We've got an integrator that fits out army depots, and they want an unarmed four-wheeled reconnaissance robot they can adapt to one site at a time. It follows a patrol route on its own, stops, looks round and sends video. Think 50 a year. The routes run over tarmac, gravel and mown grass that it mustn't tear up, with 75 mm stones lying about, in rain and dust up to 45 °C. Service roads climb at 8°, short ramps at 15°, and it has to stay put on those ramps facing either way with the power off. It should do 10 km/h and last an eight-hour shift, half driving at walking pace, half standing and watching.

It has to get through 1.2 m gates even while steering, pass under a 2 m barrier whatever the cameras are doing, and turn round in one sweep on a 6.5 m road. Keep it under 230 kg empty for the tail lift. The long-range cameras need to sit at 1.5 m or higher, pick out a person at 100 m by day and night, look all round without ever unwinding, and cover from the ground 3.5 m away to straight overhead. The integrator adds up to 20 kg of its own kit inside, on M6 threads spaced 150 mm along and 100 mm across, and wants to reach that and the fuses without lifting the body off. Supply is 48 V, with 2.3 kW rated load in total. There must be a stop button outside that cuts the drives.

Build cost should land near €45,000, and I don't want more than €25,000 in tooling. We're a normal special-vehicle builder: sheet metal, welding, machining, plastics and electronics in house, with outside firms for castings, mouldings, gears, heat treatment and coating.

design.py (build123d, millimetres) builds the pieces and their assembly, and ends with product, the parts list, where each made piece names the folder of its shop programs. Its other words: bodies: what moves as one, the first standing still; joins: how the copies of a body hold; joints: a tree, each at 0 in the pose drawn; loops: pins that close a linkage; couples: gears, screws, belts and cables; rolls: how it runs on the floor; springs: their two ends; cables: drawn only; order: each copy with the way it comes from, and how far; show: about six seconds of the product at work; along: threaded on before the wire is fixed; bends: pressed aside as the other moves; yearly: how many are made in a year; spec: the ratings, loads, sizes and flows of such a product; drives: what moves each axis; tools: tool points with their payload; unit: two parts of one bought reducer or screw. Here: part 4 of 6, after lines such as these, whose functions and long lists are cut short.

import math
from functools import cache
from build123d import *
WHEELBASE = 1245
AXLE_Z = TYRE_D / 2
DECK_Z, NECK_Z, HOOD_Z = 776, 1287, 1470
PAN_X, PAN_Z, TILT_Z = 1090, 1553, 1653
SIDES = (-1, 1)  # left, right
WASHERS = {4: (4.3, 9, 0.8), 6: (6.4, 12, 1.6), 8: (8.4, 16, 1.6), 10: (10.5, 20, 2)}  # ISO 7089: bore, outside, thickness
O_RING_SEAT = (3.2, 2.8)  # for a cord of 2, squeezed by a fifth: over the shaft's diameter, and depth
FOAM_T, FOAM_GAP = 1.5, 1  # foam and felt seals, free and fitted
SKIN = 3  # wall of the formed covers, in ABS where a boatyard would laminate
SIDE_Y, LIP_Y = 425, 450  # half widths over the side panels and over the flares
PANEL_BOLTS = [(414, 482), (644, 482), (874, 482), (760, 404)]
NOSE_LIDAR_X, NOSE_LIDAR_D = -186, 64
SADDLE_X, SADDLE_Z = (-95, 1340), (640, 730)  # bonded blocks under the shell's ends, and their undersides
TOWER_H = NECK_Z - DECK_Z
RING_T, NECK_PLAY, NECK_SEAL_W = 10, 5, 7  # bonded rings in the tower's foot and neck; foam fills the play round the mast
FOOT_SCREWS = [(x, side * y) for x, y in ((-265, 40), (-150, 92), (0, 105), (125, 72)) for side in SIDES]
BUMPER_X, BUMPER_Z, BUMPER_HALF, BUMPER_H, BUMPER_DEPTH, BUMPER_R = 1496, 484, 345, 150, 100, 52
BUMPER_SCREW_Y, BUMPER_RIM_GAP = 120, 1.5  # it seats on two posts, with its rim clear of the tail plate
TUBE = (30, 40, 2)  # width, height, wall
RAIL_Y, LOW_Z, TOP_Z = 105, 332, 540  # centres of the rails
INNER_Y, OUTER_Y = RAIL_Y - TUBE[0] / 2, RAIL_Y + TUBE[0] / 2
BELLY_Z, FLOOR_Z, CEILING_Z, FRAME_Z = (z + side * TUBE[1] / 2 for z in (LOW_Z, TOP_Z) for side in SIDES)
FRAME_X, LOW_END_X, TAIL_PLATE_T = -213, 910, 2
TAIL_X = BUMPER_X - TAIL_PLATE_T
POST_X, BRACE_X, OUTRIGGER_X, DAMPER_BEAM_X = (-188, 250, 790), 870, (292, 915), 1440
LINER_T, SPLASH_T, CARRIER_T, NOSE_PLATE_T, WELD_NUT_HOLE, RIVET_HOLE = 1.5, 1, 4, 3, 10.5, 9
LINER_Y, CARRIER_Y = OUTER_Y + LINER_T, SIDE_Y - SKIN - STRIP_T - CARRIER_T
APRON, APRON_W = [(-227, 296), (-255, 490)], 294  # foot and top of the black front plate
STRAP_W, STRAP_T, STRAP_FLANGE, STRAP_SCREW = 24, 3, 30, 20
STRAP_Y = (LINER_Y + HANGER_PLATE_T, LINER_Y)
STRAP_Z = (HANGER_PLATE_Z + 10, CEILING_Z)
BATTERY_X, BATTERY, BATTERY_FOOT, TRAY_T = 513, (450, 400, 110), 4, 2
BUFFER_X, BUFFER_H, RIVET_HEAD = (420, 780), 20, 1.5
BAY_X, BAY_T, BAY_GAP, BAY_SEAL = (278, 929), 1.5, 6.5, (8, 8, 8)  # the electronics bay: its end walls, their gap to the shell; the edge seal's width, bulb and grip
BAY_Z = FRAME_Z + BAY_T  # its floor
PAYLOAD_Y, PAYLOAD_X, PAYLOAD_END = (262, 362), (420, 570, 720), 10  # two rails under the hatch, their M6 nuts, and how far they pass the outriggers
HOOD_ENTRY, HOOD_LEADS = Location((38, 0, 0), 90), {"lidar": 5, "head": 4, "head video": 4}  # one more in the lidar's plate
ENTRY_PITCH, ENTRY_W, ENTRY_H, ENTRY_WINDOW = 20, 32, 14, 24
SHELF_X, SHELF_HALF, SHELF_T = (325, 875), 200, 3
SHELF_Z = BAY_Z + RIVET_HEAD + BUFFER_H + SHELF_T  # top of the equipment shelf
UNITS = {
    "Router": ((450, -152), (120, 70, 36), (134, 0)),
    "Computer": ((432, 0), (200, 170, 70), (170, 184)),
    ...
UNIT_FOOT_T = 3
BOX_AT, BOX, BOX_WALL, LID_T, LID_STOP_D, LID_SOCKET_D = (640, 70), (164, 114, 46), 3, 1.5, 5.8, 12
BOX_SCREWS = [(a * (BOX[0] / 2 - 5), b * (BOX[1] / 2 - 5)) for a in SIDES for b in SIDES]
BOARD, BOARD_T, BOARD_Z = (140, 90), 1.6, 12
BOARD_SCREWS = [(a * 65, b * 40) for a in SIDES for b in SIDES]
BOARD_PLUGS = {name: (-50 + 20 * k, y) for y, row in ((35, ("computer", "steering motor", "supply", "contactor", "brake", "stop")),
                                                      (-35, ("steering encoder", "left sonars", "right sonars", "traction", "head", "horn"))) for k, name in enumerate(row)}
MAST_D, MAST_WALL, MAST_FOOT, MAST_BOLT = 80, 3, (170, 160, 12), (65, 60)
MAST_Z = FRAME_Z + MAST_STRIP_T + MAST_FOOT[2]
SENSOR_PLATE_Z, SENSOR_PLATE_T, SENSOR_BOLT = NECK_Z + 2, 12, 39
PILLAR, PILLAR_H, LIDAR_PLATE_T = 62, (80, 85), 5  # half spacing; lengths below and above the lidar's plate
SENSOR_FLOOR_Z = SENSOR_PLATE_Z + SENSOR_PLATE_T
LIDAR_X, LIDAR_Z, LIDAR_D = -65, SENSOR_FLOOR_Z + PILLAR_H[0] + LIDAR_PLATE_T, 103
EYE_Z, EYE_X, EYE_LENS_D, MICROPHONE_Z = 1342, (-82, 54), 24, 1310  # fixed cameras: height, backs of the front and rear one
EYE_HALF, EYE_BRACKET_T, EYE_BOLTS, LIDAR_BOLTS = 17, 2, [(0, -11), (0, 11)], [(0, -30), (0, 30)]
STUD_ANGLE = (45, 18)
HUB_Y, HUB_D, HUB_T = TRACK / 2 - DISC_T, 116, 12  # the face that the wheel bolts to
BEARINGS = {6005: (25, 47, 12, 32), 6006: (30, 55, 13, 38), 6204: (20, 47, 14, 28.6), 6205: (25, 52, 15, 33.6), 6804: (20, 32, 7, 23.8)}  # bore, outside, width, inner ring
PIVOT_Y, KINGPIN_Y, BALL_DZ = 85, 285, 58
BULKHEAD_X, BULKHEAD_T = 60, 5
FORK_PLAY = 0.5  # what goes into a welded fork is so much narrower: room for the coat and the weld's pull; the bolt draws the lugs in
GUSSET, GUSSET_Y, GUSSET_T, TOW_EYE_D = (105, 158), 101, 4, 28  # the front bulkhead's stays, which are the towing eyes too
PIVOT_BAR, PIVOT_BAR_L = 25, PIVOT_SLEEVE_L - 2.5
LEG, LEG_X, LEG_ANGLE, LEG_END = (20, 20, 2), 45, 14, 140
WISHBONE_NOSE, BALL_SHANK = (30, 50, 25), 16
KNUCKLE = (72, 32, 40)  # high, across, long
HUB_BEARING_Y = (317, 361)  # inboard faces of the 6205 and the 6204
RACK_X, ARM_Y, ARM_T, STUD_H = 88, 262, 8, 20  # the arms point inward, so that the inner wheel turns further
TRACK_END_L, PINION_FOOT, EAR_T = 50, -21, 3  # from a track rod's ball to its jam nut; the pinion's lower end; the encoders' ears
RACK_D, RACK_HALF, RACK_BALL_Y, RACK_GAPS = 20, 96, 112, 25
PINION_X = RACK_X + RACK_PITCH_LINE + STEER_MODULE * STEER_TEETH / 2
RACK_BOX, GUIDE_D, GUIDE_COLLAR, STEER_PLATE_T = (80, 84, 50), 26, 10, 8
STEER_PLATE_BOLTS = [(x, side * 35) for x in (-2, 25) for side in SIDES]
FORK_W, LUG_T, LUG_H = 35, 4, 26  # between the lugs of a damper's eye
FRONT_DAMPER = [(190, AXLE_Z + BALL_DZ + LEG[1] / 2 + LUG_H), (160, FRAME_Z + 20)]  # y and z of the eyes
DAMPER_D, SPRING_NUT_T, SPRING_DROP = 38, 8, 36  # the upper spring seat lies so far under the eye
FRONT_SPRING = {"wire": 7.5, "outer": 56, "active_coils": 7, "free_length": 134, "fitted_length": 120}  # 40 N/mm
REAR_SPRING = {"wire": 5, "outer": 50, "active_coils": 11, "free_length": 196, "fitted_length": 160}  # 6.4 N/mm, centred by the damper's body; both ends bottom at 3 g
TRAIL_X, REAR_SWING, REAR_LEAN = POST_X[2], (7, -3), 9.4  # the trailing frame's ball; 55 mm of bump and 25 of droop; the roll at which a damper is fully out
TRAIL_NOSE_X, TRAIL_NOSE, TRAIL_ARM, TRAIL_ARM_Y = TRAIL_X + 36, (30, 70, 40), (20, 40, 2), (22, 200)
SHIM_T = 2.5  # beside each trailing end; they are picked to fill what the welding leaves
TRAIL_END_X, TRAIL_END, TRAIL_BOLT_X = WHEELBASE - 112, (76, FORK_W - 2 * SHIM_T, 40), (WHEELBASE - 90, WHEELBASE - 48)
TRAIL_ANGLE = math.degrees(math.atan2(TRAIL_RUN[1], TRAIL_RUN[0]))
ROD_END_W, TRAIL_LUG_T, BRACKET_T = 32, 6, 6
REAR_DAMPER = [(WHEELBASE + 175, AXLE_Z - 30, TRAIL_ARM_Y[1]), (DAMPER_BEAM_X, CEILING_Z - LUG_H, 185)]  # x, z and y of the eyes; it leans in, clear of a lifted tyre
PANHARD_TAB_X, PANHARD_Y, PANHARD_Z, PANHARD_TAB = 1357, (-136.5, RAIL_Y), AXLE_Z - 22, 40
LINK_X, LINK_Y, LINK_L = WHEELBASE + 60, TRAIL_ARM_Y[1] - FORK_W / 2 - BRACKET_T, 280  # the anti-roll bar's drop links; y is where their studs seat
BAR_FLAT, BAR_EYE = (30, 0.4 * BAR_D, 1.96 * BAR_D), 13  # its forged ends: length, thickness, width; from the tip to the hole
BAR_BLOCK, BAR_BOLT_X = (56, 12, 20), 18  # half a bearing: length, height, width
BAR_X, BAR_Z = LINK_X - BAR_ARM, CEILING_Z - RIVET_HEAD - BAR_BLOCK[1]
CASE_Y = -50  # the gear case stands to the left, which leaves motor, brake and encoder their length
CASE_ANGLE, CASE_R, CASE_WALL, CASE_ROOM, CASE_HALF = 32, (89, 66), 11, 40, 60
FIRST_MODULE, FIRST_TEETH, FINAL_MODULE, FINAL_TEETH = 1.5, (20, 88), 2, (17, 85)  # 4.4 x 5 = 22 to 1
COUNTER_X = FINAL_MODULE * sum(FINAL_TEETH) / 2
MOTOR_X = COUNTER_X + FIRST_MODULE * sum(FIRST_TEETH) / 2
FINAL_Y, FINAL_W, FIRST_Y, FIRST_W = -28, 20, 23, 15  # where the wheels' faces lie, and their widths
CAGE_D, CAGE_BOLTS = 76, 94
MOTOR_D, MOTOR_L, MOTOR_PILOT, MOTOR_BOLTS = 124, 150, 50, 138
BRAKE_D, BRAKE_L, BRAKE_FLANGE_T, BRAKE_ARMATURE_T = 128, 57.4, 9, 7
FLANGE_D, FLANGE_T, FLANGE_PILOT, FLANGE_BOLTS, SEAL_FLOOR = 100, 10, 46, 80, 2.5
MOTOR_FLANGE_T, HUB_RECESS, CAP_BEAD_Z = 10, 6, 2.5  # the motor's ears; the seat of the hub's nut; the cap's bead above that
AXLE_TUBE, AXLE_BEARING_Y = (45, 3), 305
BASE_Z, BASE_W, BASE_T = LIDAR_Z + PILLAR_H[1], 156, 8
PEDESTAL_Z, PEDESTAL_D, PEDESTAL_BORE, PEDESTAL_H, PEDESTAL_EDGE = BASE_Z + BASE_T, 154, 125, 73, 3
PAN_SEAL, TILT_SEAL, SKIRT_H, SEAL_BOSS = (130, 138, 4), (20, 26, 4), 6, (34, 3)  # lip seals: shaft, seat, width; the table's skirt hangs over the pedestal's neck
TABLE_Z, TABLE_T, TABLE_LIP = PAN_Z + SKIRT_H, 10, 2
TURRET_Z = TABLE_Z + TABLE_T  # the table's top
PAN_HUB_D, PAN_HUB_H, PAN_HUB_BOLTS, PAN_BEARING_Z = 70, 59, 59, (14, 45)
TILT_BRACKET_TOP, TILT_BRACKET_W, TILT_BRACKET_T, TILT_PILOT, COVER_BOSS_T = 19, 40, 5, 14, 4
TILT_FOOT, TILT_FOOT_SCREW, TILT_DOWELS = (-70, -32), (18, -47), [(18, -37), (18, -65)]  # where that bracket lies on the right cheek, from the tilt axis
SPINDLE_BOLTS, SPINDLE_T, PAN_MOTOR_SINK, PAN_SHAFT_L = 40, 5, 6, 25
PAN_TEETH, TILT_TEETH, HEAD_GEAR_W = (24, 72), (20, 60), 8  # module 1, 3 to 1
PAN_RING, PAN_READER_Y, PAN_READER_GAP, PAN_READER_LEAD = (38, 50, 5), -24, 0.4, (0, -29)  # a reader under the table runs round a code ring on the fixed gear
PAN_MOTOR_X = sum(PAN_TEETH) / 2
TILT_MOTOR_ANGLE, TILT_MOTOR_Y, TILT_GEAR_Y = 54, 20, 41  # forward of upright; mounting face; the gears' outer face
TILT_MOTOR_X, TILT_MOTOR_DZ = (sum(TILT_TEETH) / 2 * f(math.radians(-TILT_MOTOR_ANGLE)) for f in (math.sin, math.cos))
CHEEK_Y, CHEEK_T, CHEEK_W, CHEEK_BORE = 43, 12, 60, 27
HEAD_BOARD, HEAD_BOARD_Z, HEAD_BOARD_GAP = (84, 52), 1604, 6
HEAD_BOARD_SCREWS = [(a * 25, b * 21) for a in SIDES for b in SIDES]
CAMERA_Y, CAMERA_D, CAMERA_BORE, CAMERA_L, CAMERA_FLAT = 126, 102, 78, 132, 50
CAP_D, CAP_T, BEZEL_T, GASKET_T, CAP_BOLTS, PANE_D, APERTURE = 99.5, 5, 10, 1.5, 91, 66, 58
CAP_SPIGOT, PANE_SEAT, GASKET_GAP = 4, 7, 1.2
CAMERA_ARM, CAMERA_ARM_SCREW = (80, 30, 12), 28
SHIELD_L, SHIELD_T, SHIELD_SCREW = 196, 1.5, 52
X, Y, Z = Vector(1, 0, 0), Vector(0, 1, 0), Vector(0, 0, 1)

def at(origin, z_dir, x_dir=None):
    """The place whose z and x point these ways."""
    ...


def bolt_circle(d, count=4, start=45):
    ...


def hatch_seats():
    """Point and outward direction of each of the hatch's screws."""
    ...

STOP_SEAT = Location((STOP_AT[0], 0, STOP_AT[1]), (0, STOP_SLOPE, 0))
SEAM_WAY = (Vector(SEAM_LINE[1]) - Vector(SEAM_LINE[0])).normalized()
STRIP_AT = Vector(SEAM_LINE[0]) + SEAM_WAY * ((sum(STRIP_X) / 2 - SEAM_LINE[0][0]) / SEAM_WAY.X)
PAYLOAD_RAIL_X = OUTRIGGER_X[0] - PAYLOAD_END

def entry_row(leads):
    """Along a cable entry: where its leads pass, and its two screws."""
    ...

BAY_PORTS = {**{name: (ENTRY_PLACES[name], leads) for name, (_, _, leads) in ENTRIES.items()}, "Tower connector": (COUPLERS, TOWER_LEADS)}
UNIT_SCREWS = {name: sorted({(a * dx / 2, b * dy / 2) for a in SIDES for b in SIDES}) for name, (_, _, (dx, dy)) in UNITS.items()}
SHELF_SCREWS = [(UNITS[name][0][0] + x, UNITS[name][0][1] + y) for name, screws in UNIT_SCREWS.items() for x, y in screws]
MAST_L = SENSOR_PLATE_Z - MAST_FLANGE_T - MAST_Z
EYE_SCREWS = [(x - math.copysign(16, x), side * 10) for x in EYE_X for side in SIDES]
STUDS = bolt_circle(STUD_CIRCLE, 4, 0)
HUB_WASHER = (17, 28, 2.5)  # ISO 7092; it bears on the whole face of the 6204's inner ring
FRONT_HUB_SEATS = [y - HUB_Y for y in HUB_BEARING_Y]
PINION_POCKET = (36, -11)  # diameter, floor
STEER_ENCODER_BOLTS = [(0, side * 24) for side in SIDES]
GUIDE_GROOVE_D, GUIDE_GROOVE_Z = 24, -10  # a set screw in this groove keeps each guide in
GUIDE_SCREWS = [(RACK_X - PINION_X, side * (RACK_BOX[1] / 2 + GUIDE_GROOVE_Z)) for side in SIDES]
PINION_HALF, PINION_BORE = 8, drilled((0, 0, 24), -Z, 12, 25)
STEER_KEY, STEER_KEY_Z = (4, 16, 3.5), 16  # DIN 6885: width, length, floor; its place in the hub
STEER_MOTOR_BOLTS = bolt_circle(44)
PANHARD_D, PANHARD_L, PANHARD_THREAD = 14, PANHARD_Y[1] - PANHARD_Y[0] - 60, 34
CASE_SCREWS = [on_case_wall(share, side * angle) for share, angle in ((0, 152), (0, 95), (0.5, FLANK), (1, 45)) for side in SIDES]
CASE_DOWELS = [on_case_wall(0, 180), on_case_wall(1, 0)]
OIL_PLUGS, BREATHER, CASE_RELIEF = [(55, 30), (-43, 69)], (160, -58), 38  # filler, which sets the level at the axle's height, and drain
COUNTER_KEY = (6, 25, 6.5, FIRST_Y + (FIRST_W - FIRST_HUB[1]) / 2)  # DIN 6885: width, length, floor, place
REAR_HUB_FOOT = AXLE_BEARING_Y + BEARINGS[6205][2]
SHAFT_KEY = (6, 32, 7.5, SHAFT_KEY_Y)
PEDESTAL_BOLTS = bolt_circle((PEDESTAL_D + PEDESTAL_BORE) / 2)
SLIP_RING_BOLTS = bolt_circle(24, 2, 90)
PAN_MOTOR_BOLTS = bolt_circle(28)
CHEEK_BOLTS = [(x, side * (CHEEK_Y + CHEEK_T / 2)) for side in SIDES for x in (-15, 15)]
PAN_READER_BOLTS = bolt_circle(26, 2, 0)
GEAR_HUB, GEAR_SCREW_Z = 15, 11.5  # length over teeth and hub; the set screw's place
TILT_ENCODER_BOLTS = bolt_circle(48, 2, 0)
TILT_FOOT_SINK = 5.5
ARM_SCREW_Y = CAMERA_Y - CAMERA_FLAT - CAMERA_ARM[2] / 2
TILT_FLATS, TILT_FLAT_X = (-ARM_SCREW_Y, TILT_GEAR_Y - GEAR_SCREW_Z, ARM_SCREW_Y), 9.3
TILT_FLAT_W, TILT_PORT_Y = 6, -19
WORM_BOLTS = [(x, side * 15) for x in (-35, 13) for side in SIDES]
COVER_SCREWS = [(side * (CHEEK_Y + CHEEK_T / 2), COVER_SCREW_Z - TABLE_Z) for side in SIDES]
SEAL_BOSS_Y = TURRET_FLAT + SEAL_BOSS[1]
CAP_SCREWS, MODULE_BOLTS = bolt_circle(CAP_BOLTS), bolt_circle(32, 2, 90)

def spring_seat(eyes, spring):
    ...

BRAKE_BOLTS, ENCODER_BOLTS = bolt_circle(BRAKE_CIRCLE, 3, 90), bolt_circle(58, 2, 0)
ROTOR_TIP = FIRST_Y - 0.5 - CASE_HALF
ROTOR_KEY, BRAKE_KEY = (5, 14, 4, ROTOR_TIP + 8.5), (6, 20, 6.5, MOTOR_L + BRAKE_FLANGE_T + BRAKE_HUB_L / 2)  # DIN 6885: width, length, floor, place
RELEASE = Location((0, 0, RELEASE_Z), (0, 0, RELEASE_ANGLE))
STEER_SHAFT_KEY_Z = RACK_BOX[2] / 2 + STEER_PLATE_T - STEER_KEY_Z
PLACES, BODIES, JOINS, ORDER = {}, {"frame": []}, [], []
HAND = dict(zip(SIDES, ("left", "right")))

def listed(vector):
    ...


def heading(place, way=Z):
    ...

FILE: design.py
class Bench:
    """A sub-assembly. Pieces are placed from its datum, in the order in which they go on."""

    def __init__(self, name, body="frame", datum=Location()):
        self.name, self.body, self.datum, self.steps = name, body, datum, []

    def place(self, piece, place, body=None):
        PLACES.setdefault(piece, []).append(self.datum * place)
        copy = f"{piece}-{len(PLACES[piece])}"
        BODIES.setdefault(body or self.body, []).append(copy)
        return copy

    def step(self, copies, way, travel, **joins):
        """way: the side that they come from, or a list of moves from their place outward."""
        route = {"path": [listed(heading(self.datum, move)) for move in way]} if isinstance(way, list) else {"from": listed(heading(self.datum, way)), "travel": travel}
        self.steps.append({"put": copies, **(route if self.steps else {})})
        JOINS.extend([copy, other, kind] for kind, others in joins.items() for other in others for copy in copies)
        return copies

    def put(self, piece, *places, way=None, travel=60, body=None, **joins):
        """Copies come along their own z, unless a way is given; those that come from one side share a step."""
        sides = {}
        for place in places or [Location()]:
            sides.setdefault(str(way or listed(heading(place))), []).append(place)
        return [copy for same in sides.values() for copy in self.step([self.place(piece, place, body) for place in same], way or heading(same[0]), travel, **joins)]

    def screw(self, piece, points, z, way=Z, on=Location()):
        """Screws whose heads bear on the plane z of a place."""
        return self.put(piece, *(on * at((x, y, z), way) for x, y in points), travel=float(piece.split("x")[-1]) + 5)

    def on_washers(self, piece, under, seats):
        self.put(under, *seats, travel=25)
        self.put(piece, *(seat * Pos(0, 0, WASHERS[int(under.rpartition("M")[2])][2]) for seat in seats), travel=max(25, int(piece.split("x")[-1])))

    def unit(self, parts, way=Z, travel=60):
        """The parts of one bought unit: piece, place and body."""
        return self.step([self.place(*part) for part in parts], way, travel)

    def bearing(self, number, place, inner, outer, way=Z, travel=60, seat=None):
        """inner, outer: the rings' bodies; seat: the copy that the outer ring is pressed into."""
        rings = self.unit([(f"Inner ring {number}", place, inner), (f"Outer ring {number}", place, outer)], way, travel)
        JOINS.extend([[rings[1], seat, "press"]] if seat else [])

    def fit(self, other, way=Z, travel=100):
        ORDER.append({"group": other.name, "steps": other.steps})
        self.step([f"@{other.name}"], way, travel)


def across(x, y=0, z=0):
    """For a plate that stands across the robot, from x rearward."""
    return at((x, y, z), X, Y)


def lengthwise(side, y, t, x=0, z=0):
    """For a plate that stands along the robot, from y outward."""
    return at((x, side * (y + t / 2) + t / 2, z), -Y, X)


def frame_weldment():
    """MIG welded in a jig, with gauge spacers between the bulkheads and between each pair of lugs; then powder coated."""
    jig, low, top, posts = Bench("welded frame"), {}, {}, {}
    low[-1] = jig.put("Lower rail", Pos(FRAME_X, -RAIL_Y, LOW_Z))
    rungs = jig.put("Cross tube", *(at((x, -INNER_Y, LOW_Z), Z, Y) for x in POST_X), weld=low[-1])
    low[1] = jig.put("Lower rail", Pos(FRAME_X, RAIL_Y, LOW_Z), way=Y, weld=rungs)
    for side in SIDES:
        jig.put("Trailing lug", lengthwise(side, (ROD_END_W + FORK_PLAY) / 2, TRAIL_LUG_T, TRAIL_X, AXLE_Z), way=-Z, weld=rungs[2:])
        posts[side] = jig.put("Post", *(at((x, side * RAIL_Y, FLOOR_Z), X, Z) for x in POST_X), way=Z, weld=low[side])
        brace = jig.put("Brace", at((BRACE_X, side * RAIL_Y, FLOOR_Z), -Y, X + Z), way=Z, weld=low[side])
        top[side] = jig.put("Upper rail", Pos(FRAME_X, side * RAIL_Y, TOP_Z), weld=posts[side] + brace)
    lows, tops = low[-1] + low[1], top[-1] + top[1]
    jig.put("Cross tube", *(at((x, -INNER_Y, TOP_Z), Z, Y) for x in (*POST_X[1:], DAMPER_BEAM_X)), weld=tops)
    bulkheads = jig.put("Bulkhead", across(-BULKHEAD_X - BULKHEAD_T, 0, AXLE_Z), across(BULKHEAD_X, 0, AXLE_Z), way=-Z, weld=lows)
    for side in SIDES:
        jig.put("Gusset", lengthwise(side, GUSSET_Y, GUSSET_T, -BULKHEAD_X - BULKHEAD_T, BELLY_Z), way=Y * side, weld=low[side] + bulkheads[:1])
    jig.put("Battery tray", Pos(BATTERY_X, 0, FLOOR_Z), way=Y, travel=400, weld=lows)
    for x in (-FORK_W / 2 - LUG_T, FORK_W / 2):
        jig.put("Damper bridge", across(x, 0, FRAME_Z), way=Z, weld=tops)
    jig.put("Nose plate", Pos(NOSE_LIDAR_X, 0, FRAME_Z), weld=tops)
    jig.put("Mast strip", *(Pos(PAN_X + end * MAST_BOLT[0], 0, FRAME_Z) for end in SIDES), weld=tops)
    hanger = jig.put("Panhard hanger", at((PANHARD_TAB_X - ARM_T - TUBE[1] / 2, RAIL_Y, CEILING_Z), X, -Z), way=-Z, weld=top[1])
    jig.put("Panhard tab", at((PANHARD_TAB_X - ARM_T, PANHARD_Y[1], PANHARD_Z), X, -Z), weld=hanger)
    tail = jig.put("Tail plate", across(TAIL_X, 0, BUMPER_Z), weld=tops)
    jig.put("Bumper post", *(across(BUMPER_X, side * BUMPER_SCREW_Y, BUMPER_Z) for side in SIDES), weld=tail)
    for side in SIDES:
        out = Y * side
        beam = jig.put("Damper beam", at((DAMPER_BEAM_X, side * OUTER_Y, TOP_Z), Z, out), weld=top[side])
        for y in (-FORK_W / 2 - LUG_T, FORK_W / 2):
            jig.put("Damper lug", at((DAMPER_BEAM_X, side * REAR_DAMPER[1][2] + y, REAR_DAMPER[1][1]), Y, X), way=-Z, weld=beam)
        outriggers = jig.put("Outrigger", *(at((x, side * OUTER_Y, TOP_Z), Z, out) for x in OUTRIGGER_X), weld=top[side])
        stay = jig.put("Carrier stay", at((POST_X[2], side * OUTER_Y, PANEL_BOLTS[-1][1]), Z, out), way=out, weld=posts[side][2:])
        liners = jig.put("Front liner", lengthwise(side, OUTER_Y, LINER_T), way=out, travel=320, weld=top[side] + low[side])
        liners = liners + jig.put("Rear liner", lengthwise(side, OUTER_Y, LINER_T), way=-Z, travel=400, weld=top[side] + tail)
        carrier = jig.put("Panel carrier", lengthwise(side, CARRIER_Y, CARRIER_T), way=out, weld=outriggers + stay)
        jig.put("Weld nut", *(at((x, side * CARRIER_Y, z), -out) for x, z in PANEL_BOLTS), weld=carrier)
        for end, x, outrigger, liner in zip(SIDES, OUTRIGGER_X, outriggers, liners):
            jig.put("Splash wall", across(x + end * (TUBE[0] + SPLASH_T) / 2 - SPLASH_T / 2, min(side * LINER_Y, side * CARRIER_Y), FLOOR_Z), way=X * end, weld=[outrigger, liner])
    (x0, z0), (x1, z1) = APRON
    jig.put("Apron", at((x0, 0, z0), (z0 - z1, 0, x1 - x0), (x1 - x0, 0, z1 - z0)), weld=["Front liner-1", "Front liner-2"])
    return jig


def wishbone(side, level):
    """level: 1 for the upper one, -1 for the lower."""
    name = f"{HAND[side]} {'upper' if level > 0 else 'lower'} wishbone"
    arm = Bench(name, name, Rot(0, 0, 90 - 90 * side) * Pos(0, PIVOT_Y, AXLE_Z + level * BALL_DZ))
    pivot = arm.put("Pivot bar", Pos(-PIVOT_BAR_L / 2, 0, 0))
    legs = arm.put("Wishbone leg", *(at((end * LEG_X, PIVOT_BAR / 2, 0), Z * end, Y.rotate(Axis.Z, end * LEG_ANGLE)) for end in SIDES), weld=pivot)
    arm.put("Wishbone nose", at((0, LEG_END, 0), Z, Y), way=Y, weld=legs)
    for leg, x in zip(legs * (level > 0), (-FORK_W / 2 - LUG_T, FORK_W / 2)):
        arm.put("Damper lug", across(x, FRONT_DAMPER[0][0] - PIVOT_Y, LEG[1] / 2 + LUG_H), way=Z, weld=[leg])
    arm.put("Pivot bush", *(at((end * PIVOT_BAR_L / 2, 0, 0), X * end) for end in SIDES), press=pivot)
    arm.put("Pivot sleeve", across(0), travel=130, body="frame")
    ball = Pos(0, KINGPIN_Y - PIVOT_Y, 0) * Rot(0, 90 - 90 * level, 0)
    end = Bench(f"{name} end", name, arm.datum)
    end.unit([("Ball joint", ball), ("Ball joint stud", ball, f"{HAND[side]} knuckle")])
    end.put("Thin nut M16", at((0, LEG_END + WISHBONE_NOSE[0], 0), Y), way=-Y)
    arm.fit(end, Y)
    return arm


def hub_place(side, x, angle):
    return at((x, side * HUB_Y, AXLE_Z), Y * side, X.rotate(Axis.Y, angle))


def front_corner(side):
    knuckle, wheel, out = f"{HAND[side]} knuckle", f"{HAND[side]} front wheel", Y * side
    corner = Bench(f"{HAND[side]} front corner", knuckle, Pos(0, side * KINGPIN_Y, AXLE_Z))
    block = corner.put("Knuckle", at((0, 0, -KNUCKLE[0] / 2), X * -side, Z))
    corner.put("Stub axle", at(out * KNUCKLE[1] / 2, out), press=block, weld=block)
    corner.put("Steering arm", at((0, 0, -STUD_H - ARM_T / 2), Z * side) * Pos(0, 0, -ARM_T / 2), way=X, weld=block)
    hub, (inner, outer) = Bench(f"{HAND[side]} front hub", wheel, hub_place(side, 0, STUD_ANGLE[0])), FRONT_HUB_SEATS
    barrel, = hub.put("Front hub")
    hub.bearing(6204, Pos(0, 0, outer), knuckle, wheel, -Z, 80, barrel)
    hub.put("Hub spacer", Pos(0, 0, inner + BEARINGS[6205][2]), way=-Z, body=knuckle)
    hub.bearing(6205, Pos(0, 0, inner), knuckle, wheel, -Z, seat=barrel)
    hub.put("Bore circlip", at((0, 0, inner), -Z))
    hub.screw("Wheel stud M10x30", STUDS, -HUB_T, -Z)
    for level in SIDES:
        corner.fit(wishbone(side, level), Z * level)
    corner.fit(hub, out)
    seat = at(out * (HUB_BEARING_Y[1] + BEARINGS[6204][2] - KINGPIN_Y), out)
    corner.put("Hub washer", seat)
    corner.put("Lock nut M16", seat * Pos(0, 0, HUB_WASHER[2]))
    return corner


def track_rod_end(bench, place, rod, holder):
    """Screwed onto a rod behind its jam nut."""
    bench.put("Thin nut M10", place * at((0, -TRACK_END_L, 0), -Y), way=heading(place, Y), body=rod)
    bench.unit([("Track rod end", place, rod), ("Track rod stud", place, holder)], heading(place, Y))


def steering_gear():
    top = RACK_BOX[2] / 2
    drive = Bench("steering drive", datum=Pos(PINION_X, 0, AXLE_Z))
    drive.put("Steering motor plate", Pos(0, 0, top))
    face = at((0, 0, top + STEER_PLATE_T), -Z)
    drive.unit([("Steering motor", face), ("Steering motor shaft", face, "steering pinion")])
    drive.screw("Countersunk screw M5x16", STEER_MOTOR_BOLTS, top + 0.2, -Z)
    drive.put("Steering key", face * key_place(STEER_KEY[2], STEER_SHAFT_KEY_Z), body="steering pinion")
    pinion = drive.put("Steering pinion", way=-Z, body="steering pinion")
    drive.put("Set screw M5x8", at((0, PINION_BORE["d"] / 2 + 8, STEER_KEY_Z), Y), travel=15, body="steering pinion")
    drive.put("Encoder magnet", at((0, 0, PINION_FOOT), -Z), body="steering pinion", glue=pinion)
    gear, rack = Bench("steering gear", datum=drive.datum), Pos(RACK_X - PINION_X, 0, 0)
    housing = gear.put("Rack housing")
    gear.put("Pinion bush", Pos(0, 0, PINION_POCKET[1]), press=housing)
    ends = {side: rack * at((0, side * RACK_BOX[1] / 2, 0), Y * side) for side in SIDES}
    guides = gear.put("Rack guide", *ends.values(), press=housing)
    gear.screw("Set screw M4x12", GUIDE_SCREWS, -GUIDE_GROOVE_D / 2 - 12, -Z)
    gear.put("Rack", rack, way=Y, travel=160, body="rack")
    gear.fit(drive)
    gear.screw("Cap screw M6x20", STEER_PLATE_BOLTS, top + STEER_PLATE_T)
    gear.put("Steering encoder", at((0, 0, -top), -Z))
    gear.screw("Cap screw M4x10", STEER_ENCODER_BOLTS, -top - EAR_T, -Z)
    for side, guide in zip(SIDES, guides):
        ball, rod = rack * at((0, side * RACK_BALL_Y, 0), Y * side), f"{HAND[side]} tie rod"
        gear.unit([("Rack joint", ball, "rack"), ("Tie rod", ball, rod)], Y * side)
        boot = gear.put("Rack boot", ends[side], travel=200, press=[guide])  # stretched on and held by its clip; the small end grips the tie rod and goes with it
        gear.put("Boot clip", ends[side] * Pos(0, 0, 2), travel=200, clamp=boot)
        track_rod_end(gear, rack * Rot(0, 0, 90 - 90 * side) * Pos(0, ARM_Y, 0), rod, f"{HAND[side]} knuckle")
    return gear


# Each coil-over: which end, the body that its lower eye is bolted to, both eyes, the direction of its bolts, its spring
STRUTS = {}
for side, hand in HAND.items():
    STRUTS[f"{hand} front"] = ("Front", f"{hand} upper wishbone", [Vector(0, side * y, z) for y, z in FRONT_DAMPER], X, FRONT_SPRING)
    STRUTS[f"{hand} rear"] = ("Rear", "rear axle", [Vector(x, side * y, z) for x, z, y in REAR_DAMPER], Y * -side, REAR_SPRING)


def coil_over(name):
    end, arm, (foot, top), pin, spring = STRUTS[name]
    strut, seat = Bench(f"{name} coil-over", f"{name} damper", at(foot, top - foot, pin.cross(top - foot))), spring_seat((foot, top), spring)
    on_bolt = Rot(90 - pin.get_angle(top - foot), 0, 0)
    strut.unit([(f"{end} damper", Location()), (f"{end} damper rod", Location(), f"{name} piston"), (f"{end} bump rubber", Location(), f"{name} piston"),
                (f"{end} damper ball", on_bolt, arm), (f"{end} damper ball", Pos(0, 0, (top - foot).length) * on_bolt, "frame")])
    strut.put(f"{end} spring", Pos(0, 0, seat), way=-Z, travel=280)
    for z in (seat, seat - SPRING_NUT_T):  # the second locks the first
        strut.put("Spring nut", at((0, 0, z), -Z), travel=130)
    return strut


def bolt(bench, piece, middle, way, grip, body="frame", nut_from=None):
    """A bolt that points this way, and its lock nut. nut_from: the moves from the bolt's tip to the open."""
    size, length = piece.split()[-1].split("x")
    run = int(length) - grip + 2
    bench.put(piece, at(Vector(middle) - way * grip / 2, -way), travel=int(length) + 2, body=body)
    bench.put(f"Lock nut {size}", at(Vector(middle) + way * grip / 2, way), way=nut_from and [way * run, *nut_from], travel=run, body=body)


GEARBOX = at((WHEELBASE, CASE_Y, AXLE_Z), Y, -X.rotate(Axis.Y, CASE_ANGLE))
TRACTION = GEARBOX * Pos(MOTOR_X, 0, CASE_HALF)
ROTOR_TURN = Rot(0, 0, 180 / FIRST_TEETH[0])
RELEASE_PIVOT = TRACTION * Pos(0, 0, MOTOR_L) * RELEASE


def key_place(floor, z):
    return at((floor, 0, z), X, Z)


def traction_drive():
    drive = Bench("traction drive", "rear axle", TRACTION)
    drive.unit([("Traction motor", Location()), ("Traction rotor", ROTOR_TURN, "rotor")])
    drive.put("Motor key", ROTOR_TURN * key_place(*ROTOR_KEY[2:]), body="rotor")
    drive.put("Brake key", ROTOR_TURN * key_place(*BRAKE_KEY[2:]), body="rotor")
    tip = ROTOR_TIP - 0.5
    drive.put("Motor pinion", ROTOR_TURN * Pos(0, 0, tip), way=-Z, body="rotor")
    drive.put("Pinion washer", at((0, 0, tip), -Z), body="rotor")
    drive.put("Cap screw M5x12", at((0, 0, tip - 1.2), -Z), body="rotor")
    return drive


def fit_brake(box):
    """After the motor is bolted to the gear case: the release yoke stands over two of those screws."""
    back = Pos(MOTOR_X, 0, CASE_HALF + MOTOR_L)
    box.unit([("Brake", back), ("Brake dust ring", back), ("Brake disc", back * ROTOR_TURN * Pos(0, 0, BRAKE_FLANGE_T), "rotor"), ("Brake lever", back * RELEASE, "brake lever")], travel=80)
    box.screw("Cap screw M6x70", BRAKE_BOLTS, BRAKE_L, on=back)
    _, code_ring = box.unit([("Motor encoder", back * Pos(0, 0, BRAKE_L)), ("Motor encoder ring", back * Pos(0, 0, BRAKE_L), "rotor")])  # its gasket shuts the brake's bore
    JOINS.append([code_ring, "Traction rotor-1", "glue"])
    box.screw("Cap screw M3x8", ENCODER_BOLTS, BRAKE_L + EAR_T, on=back)


def gearbox():
    counter = Bench("countershaft", "countershaft", GEARBOX * Pos(COUNTER_X, 0, 0))
    counter.put("Countershaft")
    counter.put("Countershaft key", key_place(*COUNTER_KEY[2:]))
    counter.put("First gear", Pos(0, 0, FIRST_Y))
    counter.put("Shim ring", Pos(0, 0, FIRST_Y + FIRST_W))
    counter.bearing(6204, Pos(0, 0, CASE_ROOM), "countershaft", "rear axle", seat="Right gear case-1")
    final = Bench("differential", "differential", GEARBOX)
    sides = {side: GEARBOX.inverse() * hub_place(side, WHEELBASE, STUD_ANGLE[1]) * Pos(0, 0, side * CASE_Y - HUB_Y) for side in SIDES}
    final.unit([("Differential cage", Location()), *((f"{hand.title()} side gear", sides[side], f"{hand} rear wheel") for side, hand in HAND.items())])
    final.put("Final gear", Pos(0, 0, FINAL_Y), way=-Z)
    final.screw("Cap screw M8x30", bolt_circle(CAGE_BOLTS, 6, 0), FINAL_Y, -Z)
    for side in SIDES:
        final.bearing(6006, at(Z * side * CASE_ROOM, Z * side), "differential", "rear axle", Z * side, seat=f"{HAND[side].title()} gear case-1")
    box = Bench("rear axle", "rear axle", GEARBOX)
    case = box.put("Right gear case")
    box.put("Case dowel", *(Pos(x, y, -6) for x, y in CASE_DOWELS), way=-Z, press=case)
    box.fit(counter, -Z)
    box.fit(final, -Z, 130)
    box.bearing(6204, at((COUNTER_X, 0, -CASE_ROOM), -Z), "countershaft", "rear axle", -Z, seat="Left gear case-1")
    left = Rot(180, 0, 0)
    box.put("Left gear case", left)  # liquid sealant on this joint and under the axle flanges; 0.9 l of gear oil
    box.screw("Cap screw M5x70", CASE_SCREWS, -CASE_HALF, -Z)
    box.put("Copper ring", *(left * Pos(x, y, CASE_HALF) for x, y in [*OIL_PLUGS, BREATHER]))
    box.put("Oil plug", *(left * Pos(x, y, CASE_HALF + 1) for x, y in OIL_PLUGS))
    box.put("Breather", left * Pos(*BREATHER, CASE_HALF + 1))
    box.put("Pilot O-ring", Pos(MOTOR_X, 0, CASE_HALF - O_RING_SEAT[1] / 2))
    box.fit(traction_drive())
    box.screw("Cap screw M6x20", bolt_circle(MOTOR_BOLTS), CASE_HALF + MOTOR_FLANGE_T, on=Pos(MOTOR_X, 0, 0))
    fit_brake(box)
    return box

def axle_arm(side):
    arm, hand = Bench(f"{HAND[side]} axle tube", "rear axle"), GEARBOX * Rot(90 - 90 * side, 0, 0)
    flange = arm.put("Axle flange", hand * Pos(0, 0, CASE_HALF))
    pipe = arm.put("Axle tube" if side < 0 else "Long axle tube", hand * Pos(0, 0, CASE_HALF + FLANGE_T), weld=flange)
    brackets = [arm.put("Axle bracket", lengthwise(side, TRAIL_ARM_Y[1] + y, BRACKET_T, WHEELBASE, AXLE_Z), way=Y * side, travel=140, weld=pipe) for y in (-FORK_W / 2 - BRACKET_T, FORK_W / 2)]
    arm.put("Bearing housing", hand * Pos(0, 0, AXLE_BEARING_Y - side * CASE_Y), weld=pipe)
    if side < 0:
        arm.put("Panhard tab", across(PANHARD_TAB_X - ARM_T, PANHARD_Y[0], PANHARD_Z), way=Y, weld=brackets[0])
    arm.put("Oil seal", hand * at((0, 0, CASE_HALF + SEAL_FLOOR), -Z), press=flange)
    return arm


def trailing_frame():
    jig = Bench("trailing frame", "rear axle", Pos(0, 0, AXLE_Z))
    nose = jig.put("Trailing nose", Pos(TRAIL_NOSE_X, 0, 0))
    for side in SIDES:
        arm = jig.put("Trailing arm", at((TRAIL_NOSE_X + TRAIL_NOSE[0], side * TRAIL_ARM_Y[0], 0), Z * side, X.rotate(Axis.Z, side * TRAIL_ANGLE)), weld=nose)
        jig.put("Trailing end", Pos(TRAIL_END_X, side * TRAIL_ARM_Y[1], 0), weld=arm)
    end, eye = Bench("trailing eye", "rear axle", jig.datum), at((TRAIL_X, 0, 0), -X, Z)
    end.unit([("Rod end", eye), ("Rod end ball", eye, "frame")])
    end.put("Thin nut M16", at((TRAIL_NOSE_X, 0, 0), -X), way=X)
    jig.fit(end, -X)
    return jig


def rear_axle():
    axle = gearbox()
    axle.datum = Location()
    for side, hand in HAND.items():
        wheel, out, hub = f"{hand} rear wheel", Y * side, hub_place(side, WHEELBASE, STUD_ANGLE[1])
        axle.fit(axle_arm(side), out)
        for place in bolt_circle(FLANGE_BOLTS, 6, 30):
            axle.screw("Cap screw M8x20", [place], side * (CASE_HALF + FLANGE_T), Z * side, GEARBOX)
        shaft = Bench(f"{hand} half shaft", wheel, hub * Pos(0, 0, -HUB_Y))
        shaft.put("Half shaft" if side < 0 else "Long half shaft")
        shaft.bearing(6205, Pos(0, 0, AXLE_BEARING_Y), wheel, "rear axle", travel=100)
        shaft.put("Hub key", key_place(*SHAFT_KEY[2:]))
        axle.fit(shaft, out, 380)
        axle.put("Bore circlip", shaft.datum * Pos(0, 0, REAR_HUB_FOOT), travel=80)
        studded = Bench(f"{hand} rear hub", wheel, hub)
        flange = studded.put("Rear hub")
        studded.screw("Wheel stud M10x30", STUDS, -HUB_T, -Z)
        axle.fit(studded, out)
        axle.put("Hub nut", hub * Pos(0, 0, HUB_RECESS), body=wheel)
        axle.put("Hub cap", hub * Pos(0, 0, HUB_RECESS), body=wheel, snap=flange)
    axle.fit(trailing_frame(), -Z)
    for side in SIDES:
        axle.put("Fork shim", *(lengthwise(side, TRAIL_ARM_Y[1] + y, SHIM_T, WHEELBASE, AXLE_Z) for y in (-FORK_W / 2, FORK_W / 2 - SHIM_T)), way=[X * 20 + Z * 45, X * 30 + Z * 60])
        for x in TRAIL_BOLT_X:
            bolt(axle, "Hexagon bolt M10x60", (x, side * TRAIL_ARM_Y[1], AXLE_Z), Y * -side, FORK_W + 2 * BRACKET_T, "rear axle")
    return axle


PANHARD_BALLS = [Vector(PANHARD_TAB_X + STUD_H, y, PANHARD_Z) for y in PANHARD_Y]


def panhard_rod():
    rod = Bench("panhard rod", "panhard rod")
    rod.put("Panhard rod", at((PANHARD_BALLS[0] + PANHARD_BALLS[1] - Y * PANHARD_L) / 2, Y))
    for side, ball, holder in zip(SIDES, PANHARD_BALLS, ("rear axle", "frame")):
        track_rod_end(rod, at(ball, X, Z * -side), "panhard rod", holder)
    return rod


LINK_BALLS = {side: [Vector(LINK_X, side * (LINK_Y - STUD_H), z) for z in (BAR_Z - LINK_L, BAR_Z)] for side in SIDES}
BAR_ENDS = dict(zip(SIDES, ("anti-roll bar", "anti-roll bar's right end")))


def hang_anti_roll_bar(robot):
    """In two split bearings under the upper rails."""
    seats = [Pos(BAR_X, side * RAIL_Y, BAR_Z) for side in SIDES]
    half = lengthwise(1, -BAR_BLOCK[2] / 2, BAR_BLOCK[2])
    robot.put("Bar block", *(seat * half for seat in seats), way=-Z, travel=30)
    robot.put("Anti-roll bar", Pos(BAR_X, 0, BAR_Z), way=-Z, travel=300, body=BAR_ENDS[-1])
    robot.put("Bar block", *(seat * Rot(0, 180, 0) * half for seat in seats), way=-Z, travel=30)
    robot.on_washers("Cap screw M6x40", "Washer M6", [seat * at((end * BAR_BOLT_X, 0, -BAR_BLOCK[1]), -Z) for seat in seats for end in SIDES])


def fit_drop_links(robot):
    for side, (foot, top) in LINK_BALLS.items():
        out, ends = Y * side, ((foot, "rear axle"), (top, BAR_ENDS[side]))
        way_out = [out * -22.5, Z * -30, X * -10, Z * -120, X * 10, Z * -200]  # round the horn
        robot.unit([("Drop link", at(top, -out, X * side), f"{HAND[side]} drop link"), *(("Drop link stud", at(ball, -out), holder) for ball, holder in ends)], way_out)
        for (ball, holder), t in zip(ends, (BRACKET_T, BAR_FLAT[1])):
            robot.put("Lock nut M10", at(ball + out * (STUD_H + t), out), travel=17, body=holder)


def bay():
    walls = Bench("bay")
    tray = walls.put("Bay tray")
    for name, (place, leads) in BAY_PORTS.items():
        screws = entry_row(leads)[1]
        walls.put("Small clinch nut", *(place * at((x, y, -BAY_T), -Z) for x, y in screws), press=tray)
        walls.put(name, place)
        walls.screw("Cap screw M4x20", screws, ENTRY_H, on=place)
    for end in ("Front", "Rear"):
        walls.put(f"{end} bay seal", travel=250, glue=tray)
    return walls


def payload_rail(name, y):
    rail = Bench(f"{name} payload rail", datum=Pos(0, y, BAY_Z + RIVET_HEAD))
    pipe = rail.put("Payload rail", Pos(PAYLOAD_RAIL_X, 0, LEG[1] / 2))
    rail.put("Rivet nut", *(Pos(x, 0, LEG[1]) for x in PAYLOAD_X), crimp=pipe)
    return rail


def equipment():
    shelf = Bench("equipment", datum=Pos(0, 0, SHELF_Z))
    sheet = shelf.put("Equipment shelf", at((0, 0, -SHELF_T), Z, Y))
    shelf.put("Small clinch nut", *(at((x, y, -SHELF_T), -Z) for x, y in SHELF_SCREWS), press=sheet)
    for name, (place, _, _) in UNITS.items():
        shelf.put(name, Pos(*place))
        shelf.screw("Cap screw M4x10", UNIT_SCREWS[name], UNIT_FOOT_T, on=Pos(*place))
    box = Bench("board box", datum=Pos(*BOX_AT, SHELF_Z))
    case = box.put("Board box")
    box.put("Lid gasket", Pos(0, 0, BOX[2] - FOAM_GAP), glue=case)
    box.put("Vehicle board", Pos(0, 0, BOARD_Z))
    box.screw("Tapping screw 2.9x9.5", BOARD_SCREWS, BOARD_Z + BOARD_T)
    lid = Bench("box lid", datum=box.datum * Pos(0, 0, BOX[2]))  # its sockets' pigtails are plugged into the board before it is shut
    lid.put("Box lid")
    lid.put("Lid socket", *(Pos(x, y, LID_T) for x, y in BOARD_PLUGS.values()))
    lid.put("Lid socket nut", *(at((x, y, 0), -Z) for x, y in BOARD_PLUGS.values()))
    box.fit(lid)
    box.screw("Tapping screw 2.9x9.5", BOX_SCREWS, BOX[2] + LID_T)
    shelf.fit(box)
    shelf.screw("Tapping screw 4.2x13", BOX_SCREWS, -SHELF_T, -Z, Pos(*BOX_AT))
    return shelf


def mast():
    """TIG welded."""
    jig = Bench("mast", datum=Pos(PAN_X, 0, MAST_Z))
    foot = jig.put("Mast foot", Pos(0, 0, -MAST_FOOT[2]))
    pipe = jig.put("Mast", weld=foot)
    jig.put("Mast flange", Pos(0, 0, MAST_L), weld=pipe)
    return jig


def bodywork():
    tower = Bench("tower", datum=Pos(PAN_X, 0, DECK_Z))
    left = tower.put("Left tower half")
    foot = tower.put("Foot ring", way=Y, travel=150, glue=left)
    neck = tower.put("Neck ring", Pos(0, 0, TOWER_H - RING_T), way=Y, travel=150, glue=left)
    tower.put("Right tower half", way=Y, travel=150, glue=left + foot + neck)
    tower.put("Threaded insert", *(at((x, y, 0), -Z) for x, y in FOOT_SCREWS), press=foot)
    tower.put("Neck seal", Pos(0, 0, TOWER_H - RING_T), glue=neck)
    body = Bench("bodywork")
    shell = body.put("Upper shell")
    body.put("Visor", glue=shell)
    body.put("Seam strip", *(at((STRIP_AT.X, side * (SIDE_Y - SKIN), STRIP_AT.Y), Y * -side, (-SEAM_WAY.Y, 0, SEAM_WAY.X)) for side in SIDES), glue=shell)
    body.put("Hatch tape", glue=shell)
    body.put("Well nut", *(at(*seat) for seat in hatch_seats()), travel=20, press=shell)
    for k, (name, hanger) in enumerate((("Front", "Front"), ("Rear", "Shell"))):  # the seams locate the shell; its ends float on rubber
        under, screws = Pos(SADDLE_X[k], 0, SADDLE_Z[k]), [(0, side * (STRAP_Y[k] + STRAP_SCREW)) for side in SIDES]
        block = body.put(f"{name} saddle", under, way=-Z, travel=200, glue=shell)
        body.put("Threaded insert", *(under * at((x, y, 0), -Z) for x, y in screws), press=block)
        body.put("Rubber buffer", *(under * at((x, y, 0), -Z) for x, y in screws))
        body.put(f"{hanger} strap", *(at((SADDLE_X[k], side * STRAP_Y[k], STRAP_Z[k]), Y * side, Z) for side in SIDES), way=-Z, travel=200)
        body.put("Safety washer", *(under * at((x, y, -BUFFER_H - STRAP_T), -Z) for x, y in screws))
        body.screw("Cap screw M6x10", screws, -BUFFER_H - STRAP_T - 1, -Z, under)
    body.fit(tower)
    body.on_washers("Cap screw M6x14", "Washer M6", [tower.datum * at((x, y, -SKIN), -Z) for x, y in FOOT_SCREWS])
    body.unit([("Stop button", STOP_SEAT), ("Stop button head", STOP_SEAT, "stop button")], heading(STOP_SEAT))
    body.put("Stop button nut", STOP_SEAT * at((0, 0, -SKIN - 0.05), -Z))
    return body


def sensor_floor():
    floor = Bench("sensor floor", datum=Pos(PAN_X, 0, 0))
    floor.put("Sensor plate", Pos(0, 0, SENSOR_PLATE_Z))
    for end, x, name in zip(SIDES, EYE_X, ("front", "rear")):
        eye = Bench(f"{name} camera", datum=at((PAN_X + x, 0, EYE_Z), X * end, Z))
        eye.put("Camera bracket", at((EYE_HALF, 0, 0), -Z, -X))
        eye.put("Fixed camera")
        eye.screw("Cap screw M3x8", EYE_BOLTS, -EYE_BRACKET_T, -Z)
        floor.fit(eye)
        floor.screw("Cap screw M4x10", [screw for screw in EYE_SCREWS if screw[0] * end > 0], SENSOR_FLOOR_Z + EYE_BRACKET_T)
    return floor


def lidar_floor():
    floor, place = Bench("lidar floor", datum=Pos(PAN_X, 0, LIDAR_Z)), Pos(LIDAR_X, 0, 0)
    deck = floor.put("Lidar plate", Pos(0, 0, -LIDAR_PLATE_T))
    floor.put("Deck tape", Pos(0, 0, -LIDAR_PLATE_T), glue=deck)
    floor.put("Hood cable entry", HOOD_ENTRY)
    floor.screw("Cap screw M4x20", entry_row(HOOD_LEADS)[1], ENTRY_H, on=HOOD_ENTRY)
    floor.unit([("Lidar", place), ("Lidar window", place)])
    floor.screw("Cap screw M4x10", LIDAR_BOLTS, -LIDAR_PLATE_T, -Z, place)
    return floor


def pod_place(side):
    return at((PAN_X, side * CAMERA_Y, TILT_Z), -X, Z * side)


POD_BACK, POD_FRONT = (at(Z * end * (CAMERA_L / 2 + GASKET_GAP), Z * end) for end in SIDES)


def camera_cap(side, module):
    cap = Bench(f"{HAND[side]} camera cap", "cameras", pod_place(side) * POD_BACK)
    cap.put("Camera cap")
    cap.put(module, at((0, 0, -CAP_SPIGOT), -Z))
    cap.put("Sealing washer", *(Pos(x, y, CAP_T) for x, y in MODULE_BOLTS))
    cap.screw("Cap screw M3x16", MODULE_BOLTS, CAP_T + 0.5)
    return cap


def camera_pod(side, pane):
    pod = Bench(f"{HAND[side]} camera", "cameras", pod_place(side))
    bezel = Bench(f"{HAND[side]} camera bezel", "cameras", pod.datum * POD_FRONT)
    rim = bezel.put("Camera bezel")
    bezel.put(pane, at((0, 0, PANE_SEAT), -Z), glue=rim)
    pod.put("Camera housing")
    pod.put("Camera gasket", POD_FRONT * Pos(0, 0, -GASKET_GAP))
    pod.fit(bezel, travel=150)
    pod.screw("Cap screw M3x12", CAP_SCREWS, CAP_T, on=POD_FRONT)
    shield = at((0, CAMERA_FLAT + SHIELD_T, 0), -Y, X * side)
    pod.put("Sunshield", shield, way=Z, travel=200)
    pod.screw("Shield screw M4x8", [(0, end * SHIELD_SCREW) for end in SIDES], 0, -Z, shield)
    arm = at((0, ARM_SCREW_Y - CAMERA_Y, 0), Y, Z * side)
    pod.put("Shaft O-ring", at((0, O_RING_SEAT[1] / 2 - CAMERA_FLAT, 0), -Y))
    pod.put("Camera arm", arm * Pos(-CAMERA_ARM[0] / 2, 0, 0), way=-Y)
    pod.screw("Cap screw M5x12", [(end * CAMERA_ARM_SCREW, 0) for end in SIDES], 0, -Z, arm)
    return pod


TILT_MOTOR = at((PAN_X + TILT_MOTOR_X, TILT_MOTOR_Y, TILT_Z + TILT_MOTOR_DZ), Y, Z)
PAN_MOTOR = at((PAN_X + PAN_MOTOR_X, 0, TURRET_Z - PAN_MOTOR_SINK), -Z)
HEAD_BOARD_PLACE = at((PAN_X, HEAD_BOARD_GAP - CHEEK_Y, HEAD_BOARD_Z), Y, -X)


def set_gear(bench, piece, place, flat, body):
    """A gear goes onto its shaft hub first; its set screw bears on the flat."""
    bench.put(piece, place, way=heading(place, -Z), body=body)
    bench.put("Set screw M4x6", place * at((flat + 6, 0, GEAR_SCREW_Z), X), travel=12, body=body)


def turret():
    tilt, turn = Bench("tilt drive", "turret", TILT_MOTOR), Rot(0, 0, 180 / TILT_TEETH[0])
    tilt.put("Tilt motor bracket", at((TILT_BRACKET_TOP, 0, 0), Z, -X))
    tilt.unit([("Tilt motor", Location()), ("Tilt motor shaft", turn, "tilt pinion")], -Z)
    tilt.screw("Button screw M4x10", WORM_BOLTS, TILT_BRACKET_T)
    set_gear(tilt, "Tilt pinion", turn * at((0, 0, TILT_GEAR_Y - TILT_MOTOR_Y), -Z), 3, "tilt pinion")
    top, table, turn = Bench("turret", "turret"), Pos(PAN_X, 0, TABLE_Z), Rot(0, 0, 180 / PAN_TEETH[0])
    disc = top.put("Pan table", table)
    top.put("Pan seal", table * at((0, 0, 0), -Z), press=disc)
    top.put("Pan spindle", table * Pos(0, 0, TABLE_T), travel=100)
    top.screw("Cap screw M4x12", bolt_circle(SPINDLE_BOLTS), TABLE_T + SPINDLE_T, on=table)
    reader = table * at((0, PAN_READER_Y, 0), -Z)
    top.put("Pan encoder", reader)
    top.screw("Cap screw M3x8", PAN_READER_BOLTS, EAR_T, on=reader)
    top.unit([("Pan motor", PAN_MOTOR), ("Pan motor shaft", PAN_MOTOR * turn, "pan pinion")])
    top.screw("Cap screw M3x10", PAN_MOTOR_BOLTS, TABLE_T - PAN_MOTOR_SINK, on=PAN_MOTOR)
    set_gear(top, "Pan pinion", PAN_MOTOR * turn * at((0, 0, PAN_SHAFT_L), -Z), 3, "pan pinion")
    shaft, gear = Bench("tilt axle", "cameras", Pos(PAN_X, 0, TILT_Z)), at((0, TILT_GEAR_Y, 0), -Y, Z)
    pipe = shaft.put("Tilt shaft", at((0, 0, 0), Y, Z))
    shaft.put("Port grommet", at((0, TILT_PORT_Y, -10), -Z), glue=pipe)  # round the cameras' leads, whose round 8 mm plugs now hang from the shaft's ends
    set_gear(shaft, "Tilt gear", gear, TILT_FLAT_X, "cameras")
    for side, hand in HAND.items():
        cheek = Bench(f"{hand} cheek", "turret", at((PAN_X, side * CHEEK_Y, TILT_Z), Y * side, X * -side))
        wall = cheek.put("Tilt cheek")
        cheek.bearing(6804, Pos(0, 0, CHEEK_T - BEARINGS[6804][2]), "cameras", "turret")
        if side < 0:
            _, code_ring = cheek.unit([("Tilt encoder", Rot(180, 0, 0)), ("Tilt encoder ring", Rot(180, 0, 0), "cameras")], -Z)
            JOINS.append([code_ring, *pipe, "glue"])
            cheek.screw("Cap screw M3x8", TILT_ENCODER_BOLTS, -EAR_T, -Z)
            cheek.datum = HEAD_BOARD_PLACE
            cheek.put("Board standoff", *(Pos(x, y, -HEAD_BOARD_GAP) for x, y in HEAD_BOARD_SCREWS))
            cheek.put("Head board")
            cheek.screw("Cap screw M3x6", HEAD_BOARD_SCREWS, BOARD_T)
        else:
            cheek.put("Tilt dowel", *(Pos(x, y, -5) for x, y in TILT_DOWELS), way=-Z, press=wall)
        shaft.fit(cheek, Y * side)
        shaft.put("Tilt circlip", at((0, side * (CHEEK_Y + CHEEK_T), 0), Y * side))
    shaft.fit(tilt, [Y * -9, X * -60])
    shaft.put("Cap screw M5x16", at((-TILT_FOOT_SCREW[0], CHEEK_Y + CHEEK_T - TILT_FOOT_SINK, TILT_FOOT_SCREW[1]), Y), body="turret")
    top.fit(shaft, travel=150)
    top.screw("Cap screw M5x20", CHEEK_BOLTS, 0, -Z, table)
    return top


def pan_tilt_head():
    head = Bench("head", datum=Pos(PAN_X, 0, PEDESTAL_Z))
    hub_bolts = bolt_circle(PAN_HUB_BOLTS)
    head.put("Pan hub")
    head.bearing(6005, Pos(0, 0, PAN_BEARING_Z[0]), "turret", "frame")
    head.put("Pan spacer", Pos(0, 0, PAN_BEARING_Z[0] + BEARINGS[6005][2]))
    head.bearing(6005, Pos(0, 0, PAN_BEARING_Z[1]), "turret", "frame")
    gear = head.put("Pan gear", Pos(0, 0, PAN_HUB_H))
    head.put("Pan encoder ring", Pos(0, 0, PAN_HUB_H + HEAD_GEAR_W), glue=gear)
    head.screw("Cap screw M4x16", hub_bolts, PAN_HUB_H + HEAD_GEAR_W)
    head.fit(turret())
    head.put("Pan circlip", at((0, 0, PAN_BEARING_Z[0]), -Z), body="turret")
    drum = Bench("pedestal", datum=head.datum)
    drum.put("Pedestal")
    drum.put("Head base", Pos(0, 0, -BASE_T), way=-Z)
    drum.screw("Cap screw M4x16", PEDESTAL_BOLTS, -BASE_T, -Z)
    drum.put("Slip ring", travel=100)
    drum.screw("Cap screw M3x12", SLIP_RING_BOLTS, -BASE_T, -Z)
    head.fit(drum, -Z)
    head.screw("Cap screw M4x16", hub_bolts, -BASE_T, -Z)
    head.datum, head.body = Location(), "turret"
    head.put("Tilt seal", *(at((PAN_X, side * (SEAL_BOSS_Y - TILT_SEAL[2]), TILT_Z), Y * side) for side in SIDES), glue=["Turret cover-1"])  # bedded in sealant
    for side in SIDES:
        half = Pos(PAN_X, 0, TABLE_Z) * Rot(0, 0, 90 - 90 * side)
        cover, rim = Bench(f"{'front' if side < 0 else 'rear'} turret cover", "turret", half), across(FOAM_GAP / 2 - FOAM_T)
        shell = cover.put("Turret cover")
        for gasket in ("Side gasket", "Crown gasket")[:1 + (side > 0)]:
            cover.put(gasket, rim, way=-X, glue=shell)
        head.fit(cover, X * side)
        head.screw("Cap screw M3x10", COVER_SCREWS, CHEEK_W / 2 + COVER_BOSS_T, on=half * across(0))
    head.body = "cameras"
    for side, module, pane in zip(SIDES, ("Zoom camera", "Thermal camera"), ("Glass pane", "Germanium pane")):
        head.fit(camera_pod(side, pane), Y * side)
        head.put("Set screw M5x6", Pos(PAN_X, side * ARM_SCREW_Y, TILT_Z + TILT_FLAT_X + 6), travel=12)
        cap = camera_cap(side, module)  # the lead is drawn out of the pod's open back and plugged into the module
        head.put("Camera gasket", cap.datum * Pos(0, 0, -GASKET_GAP))
        head.fit(cap, X, 150)
        head.screw("Cap screw M3x12", CAP_SCREWS, CAP_T, on=cap.datum)
    return head


# Cable ties, by the run that they hold: the place of each and the copy that it sticks to
TIES = {
    "nose lidar": [(at((x, -INNER_Y, TOP_Z - 6), Y, -X), "Upper rail-1") for x in (90, -50)],
    "steering encoder": [(at((POST_X[1] - TUBE[0] / 2, -70, LOW_Z), -X, -Z), "Cross tube-2")],
    "horn": [(at((x, -INNER_Y, TOP_Z - 6), Y, X), "Upper rail-1") for x in (1090, 1210)],
    **{f"{hand} sonars": [(at((660, side * CARRIER_Y, 590), Y * -side, -X), f"Panel carrier-{1 + (side > 0)}")] for side, hand in HAND.items()},
}
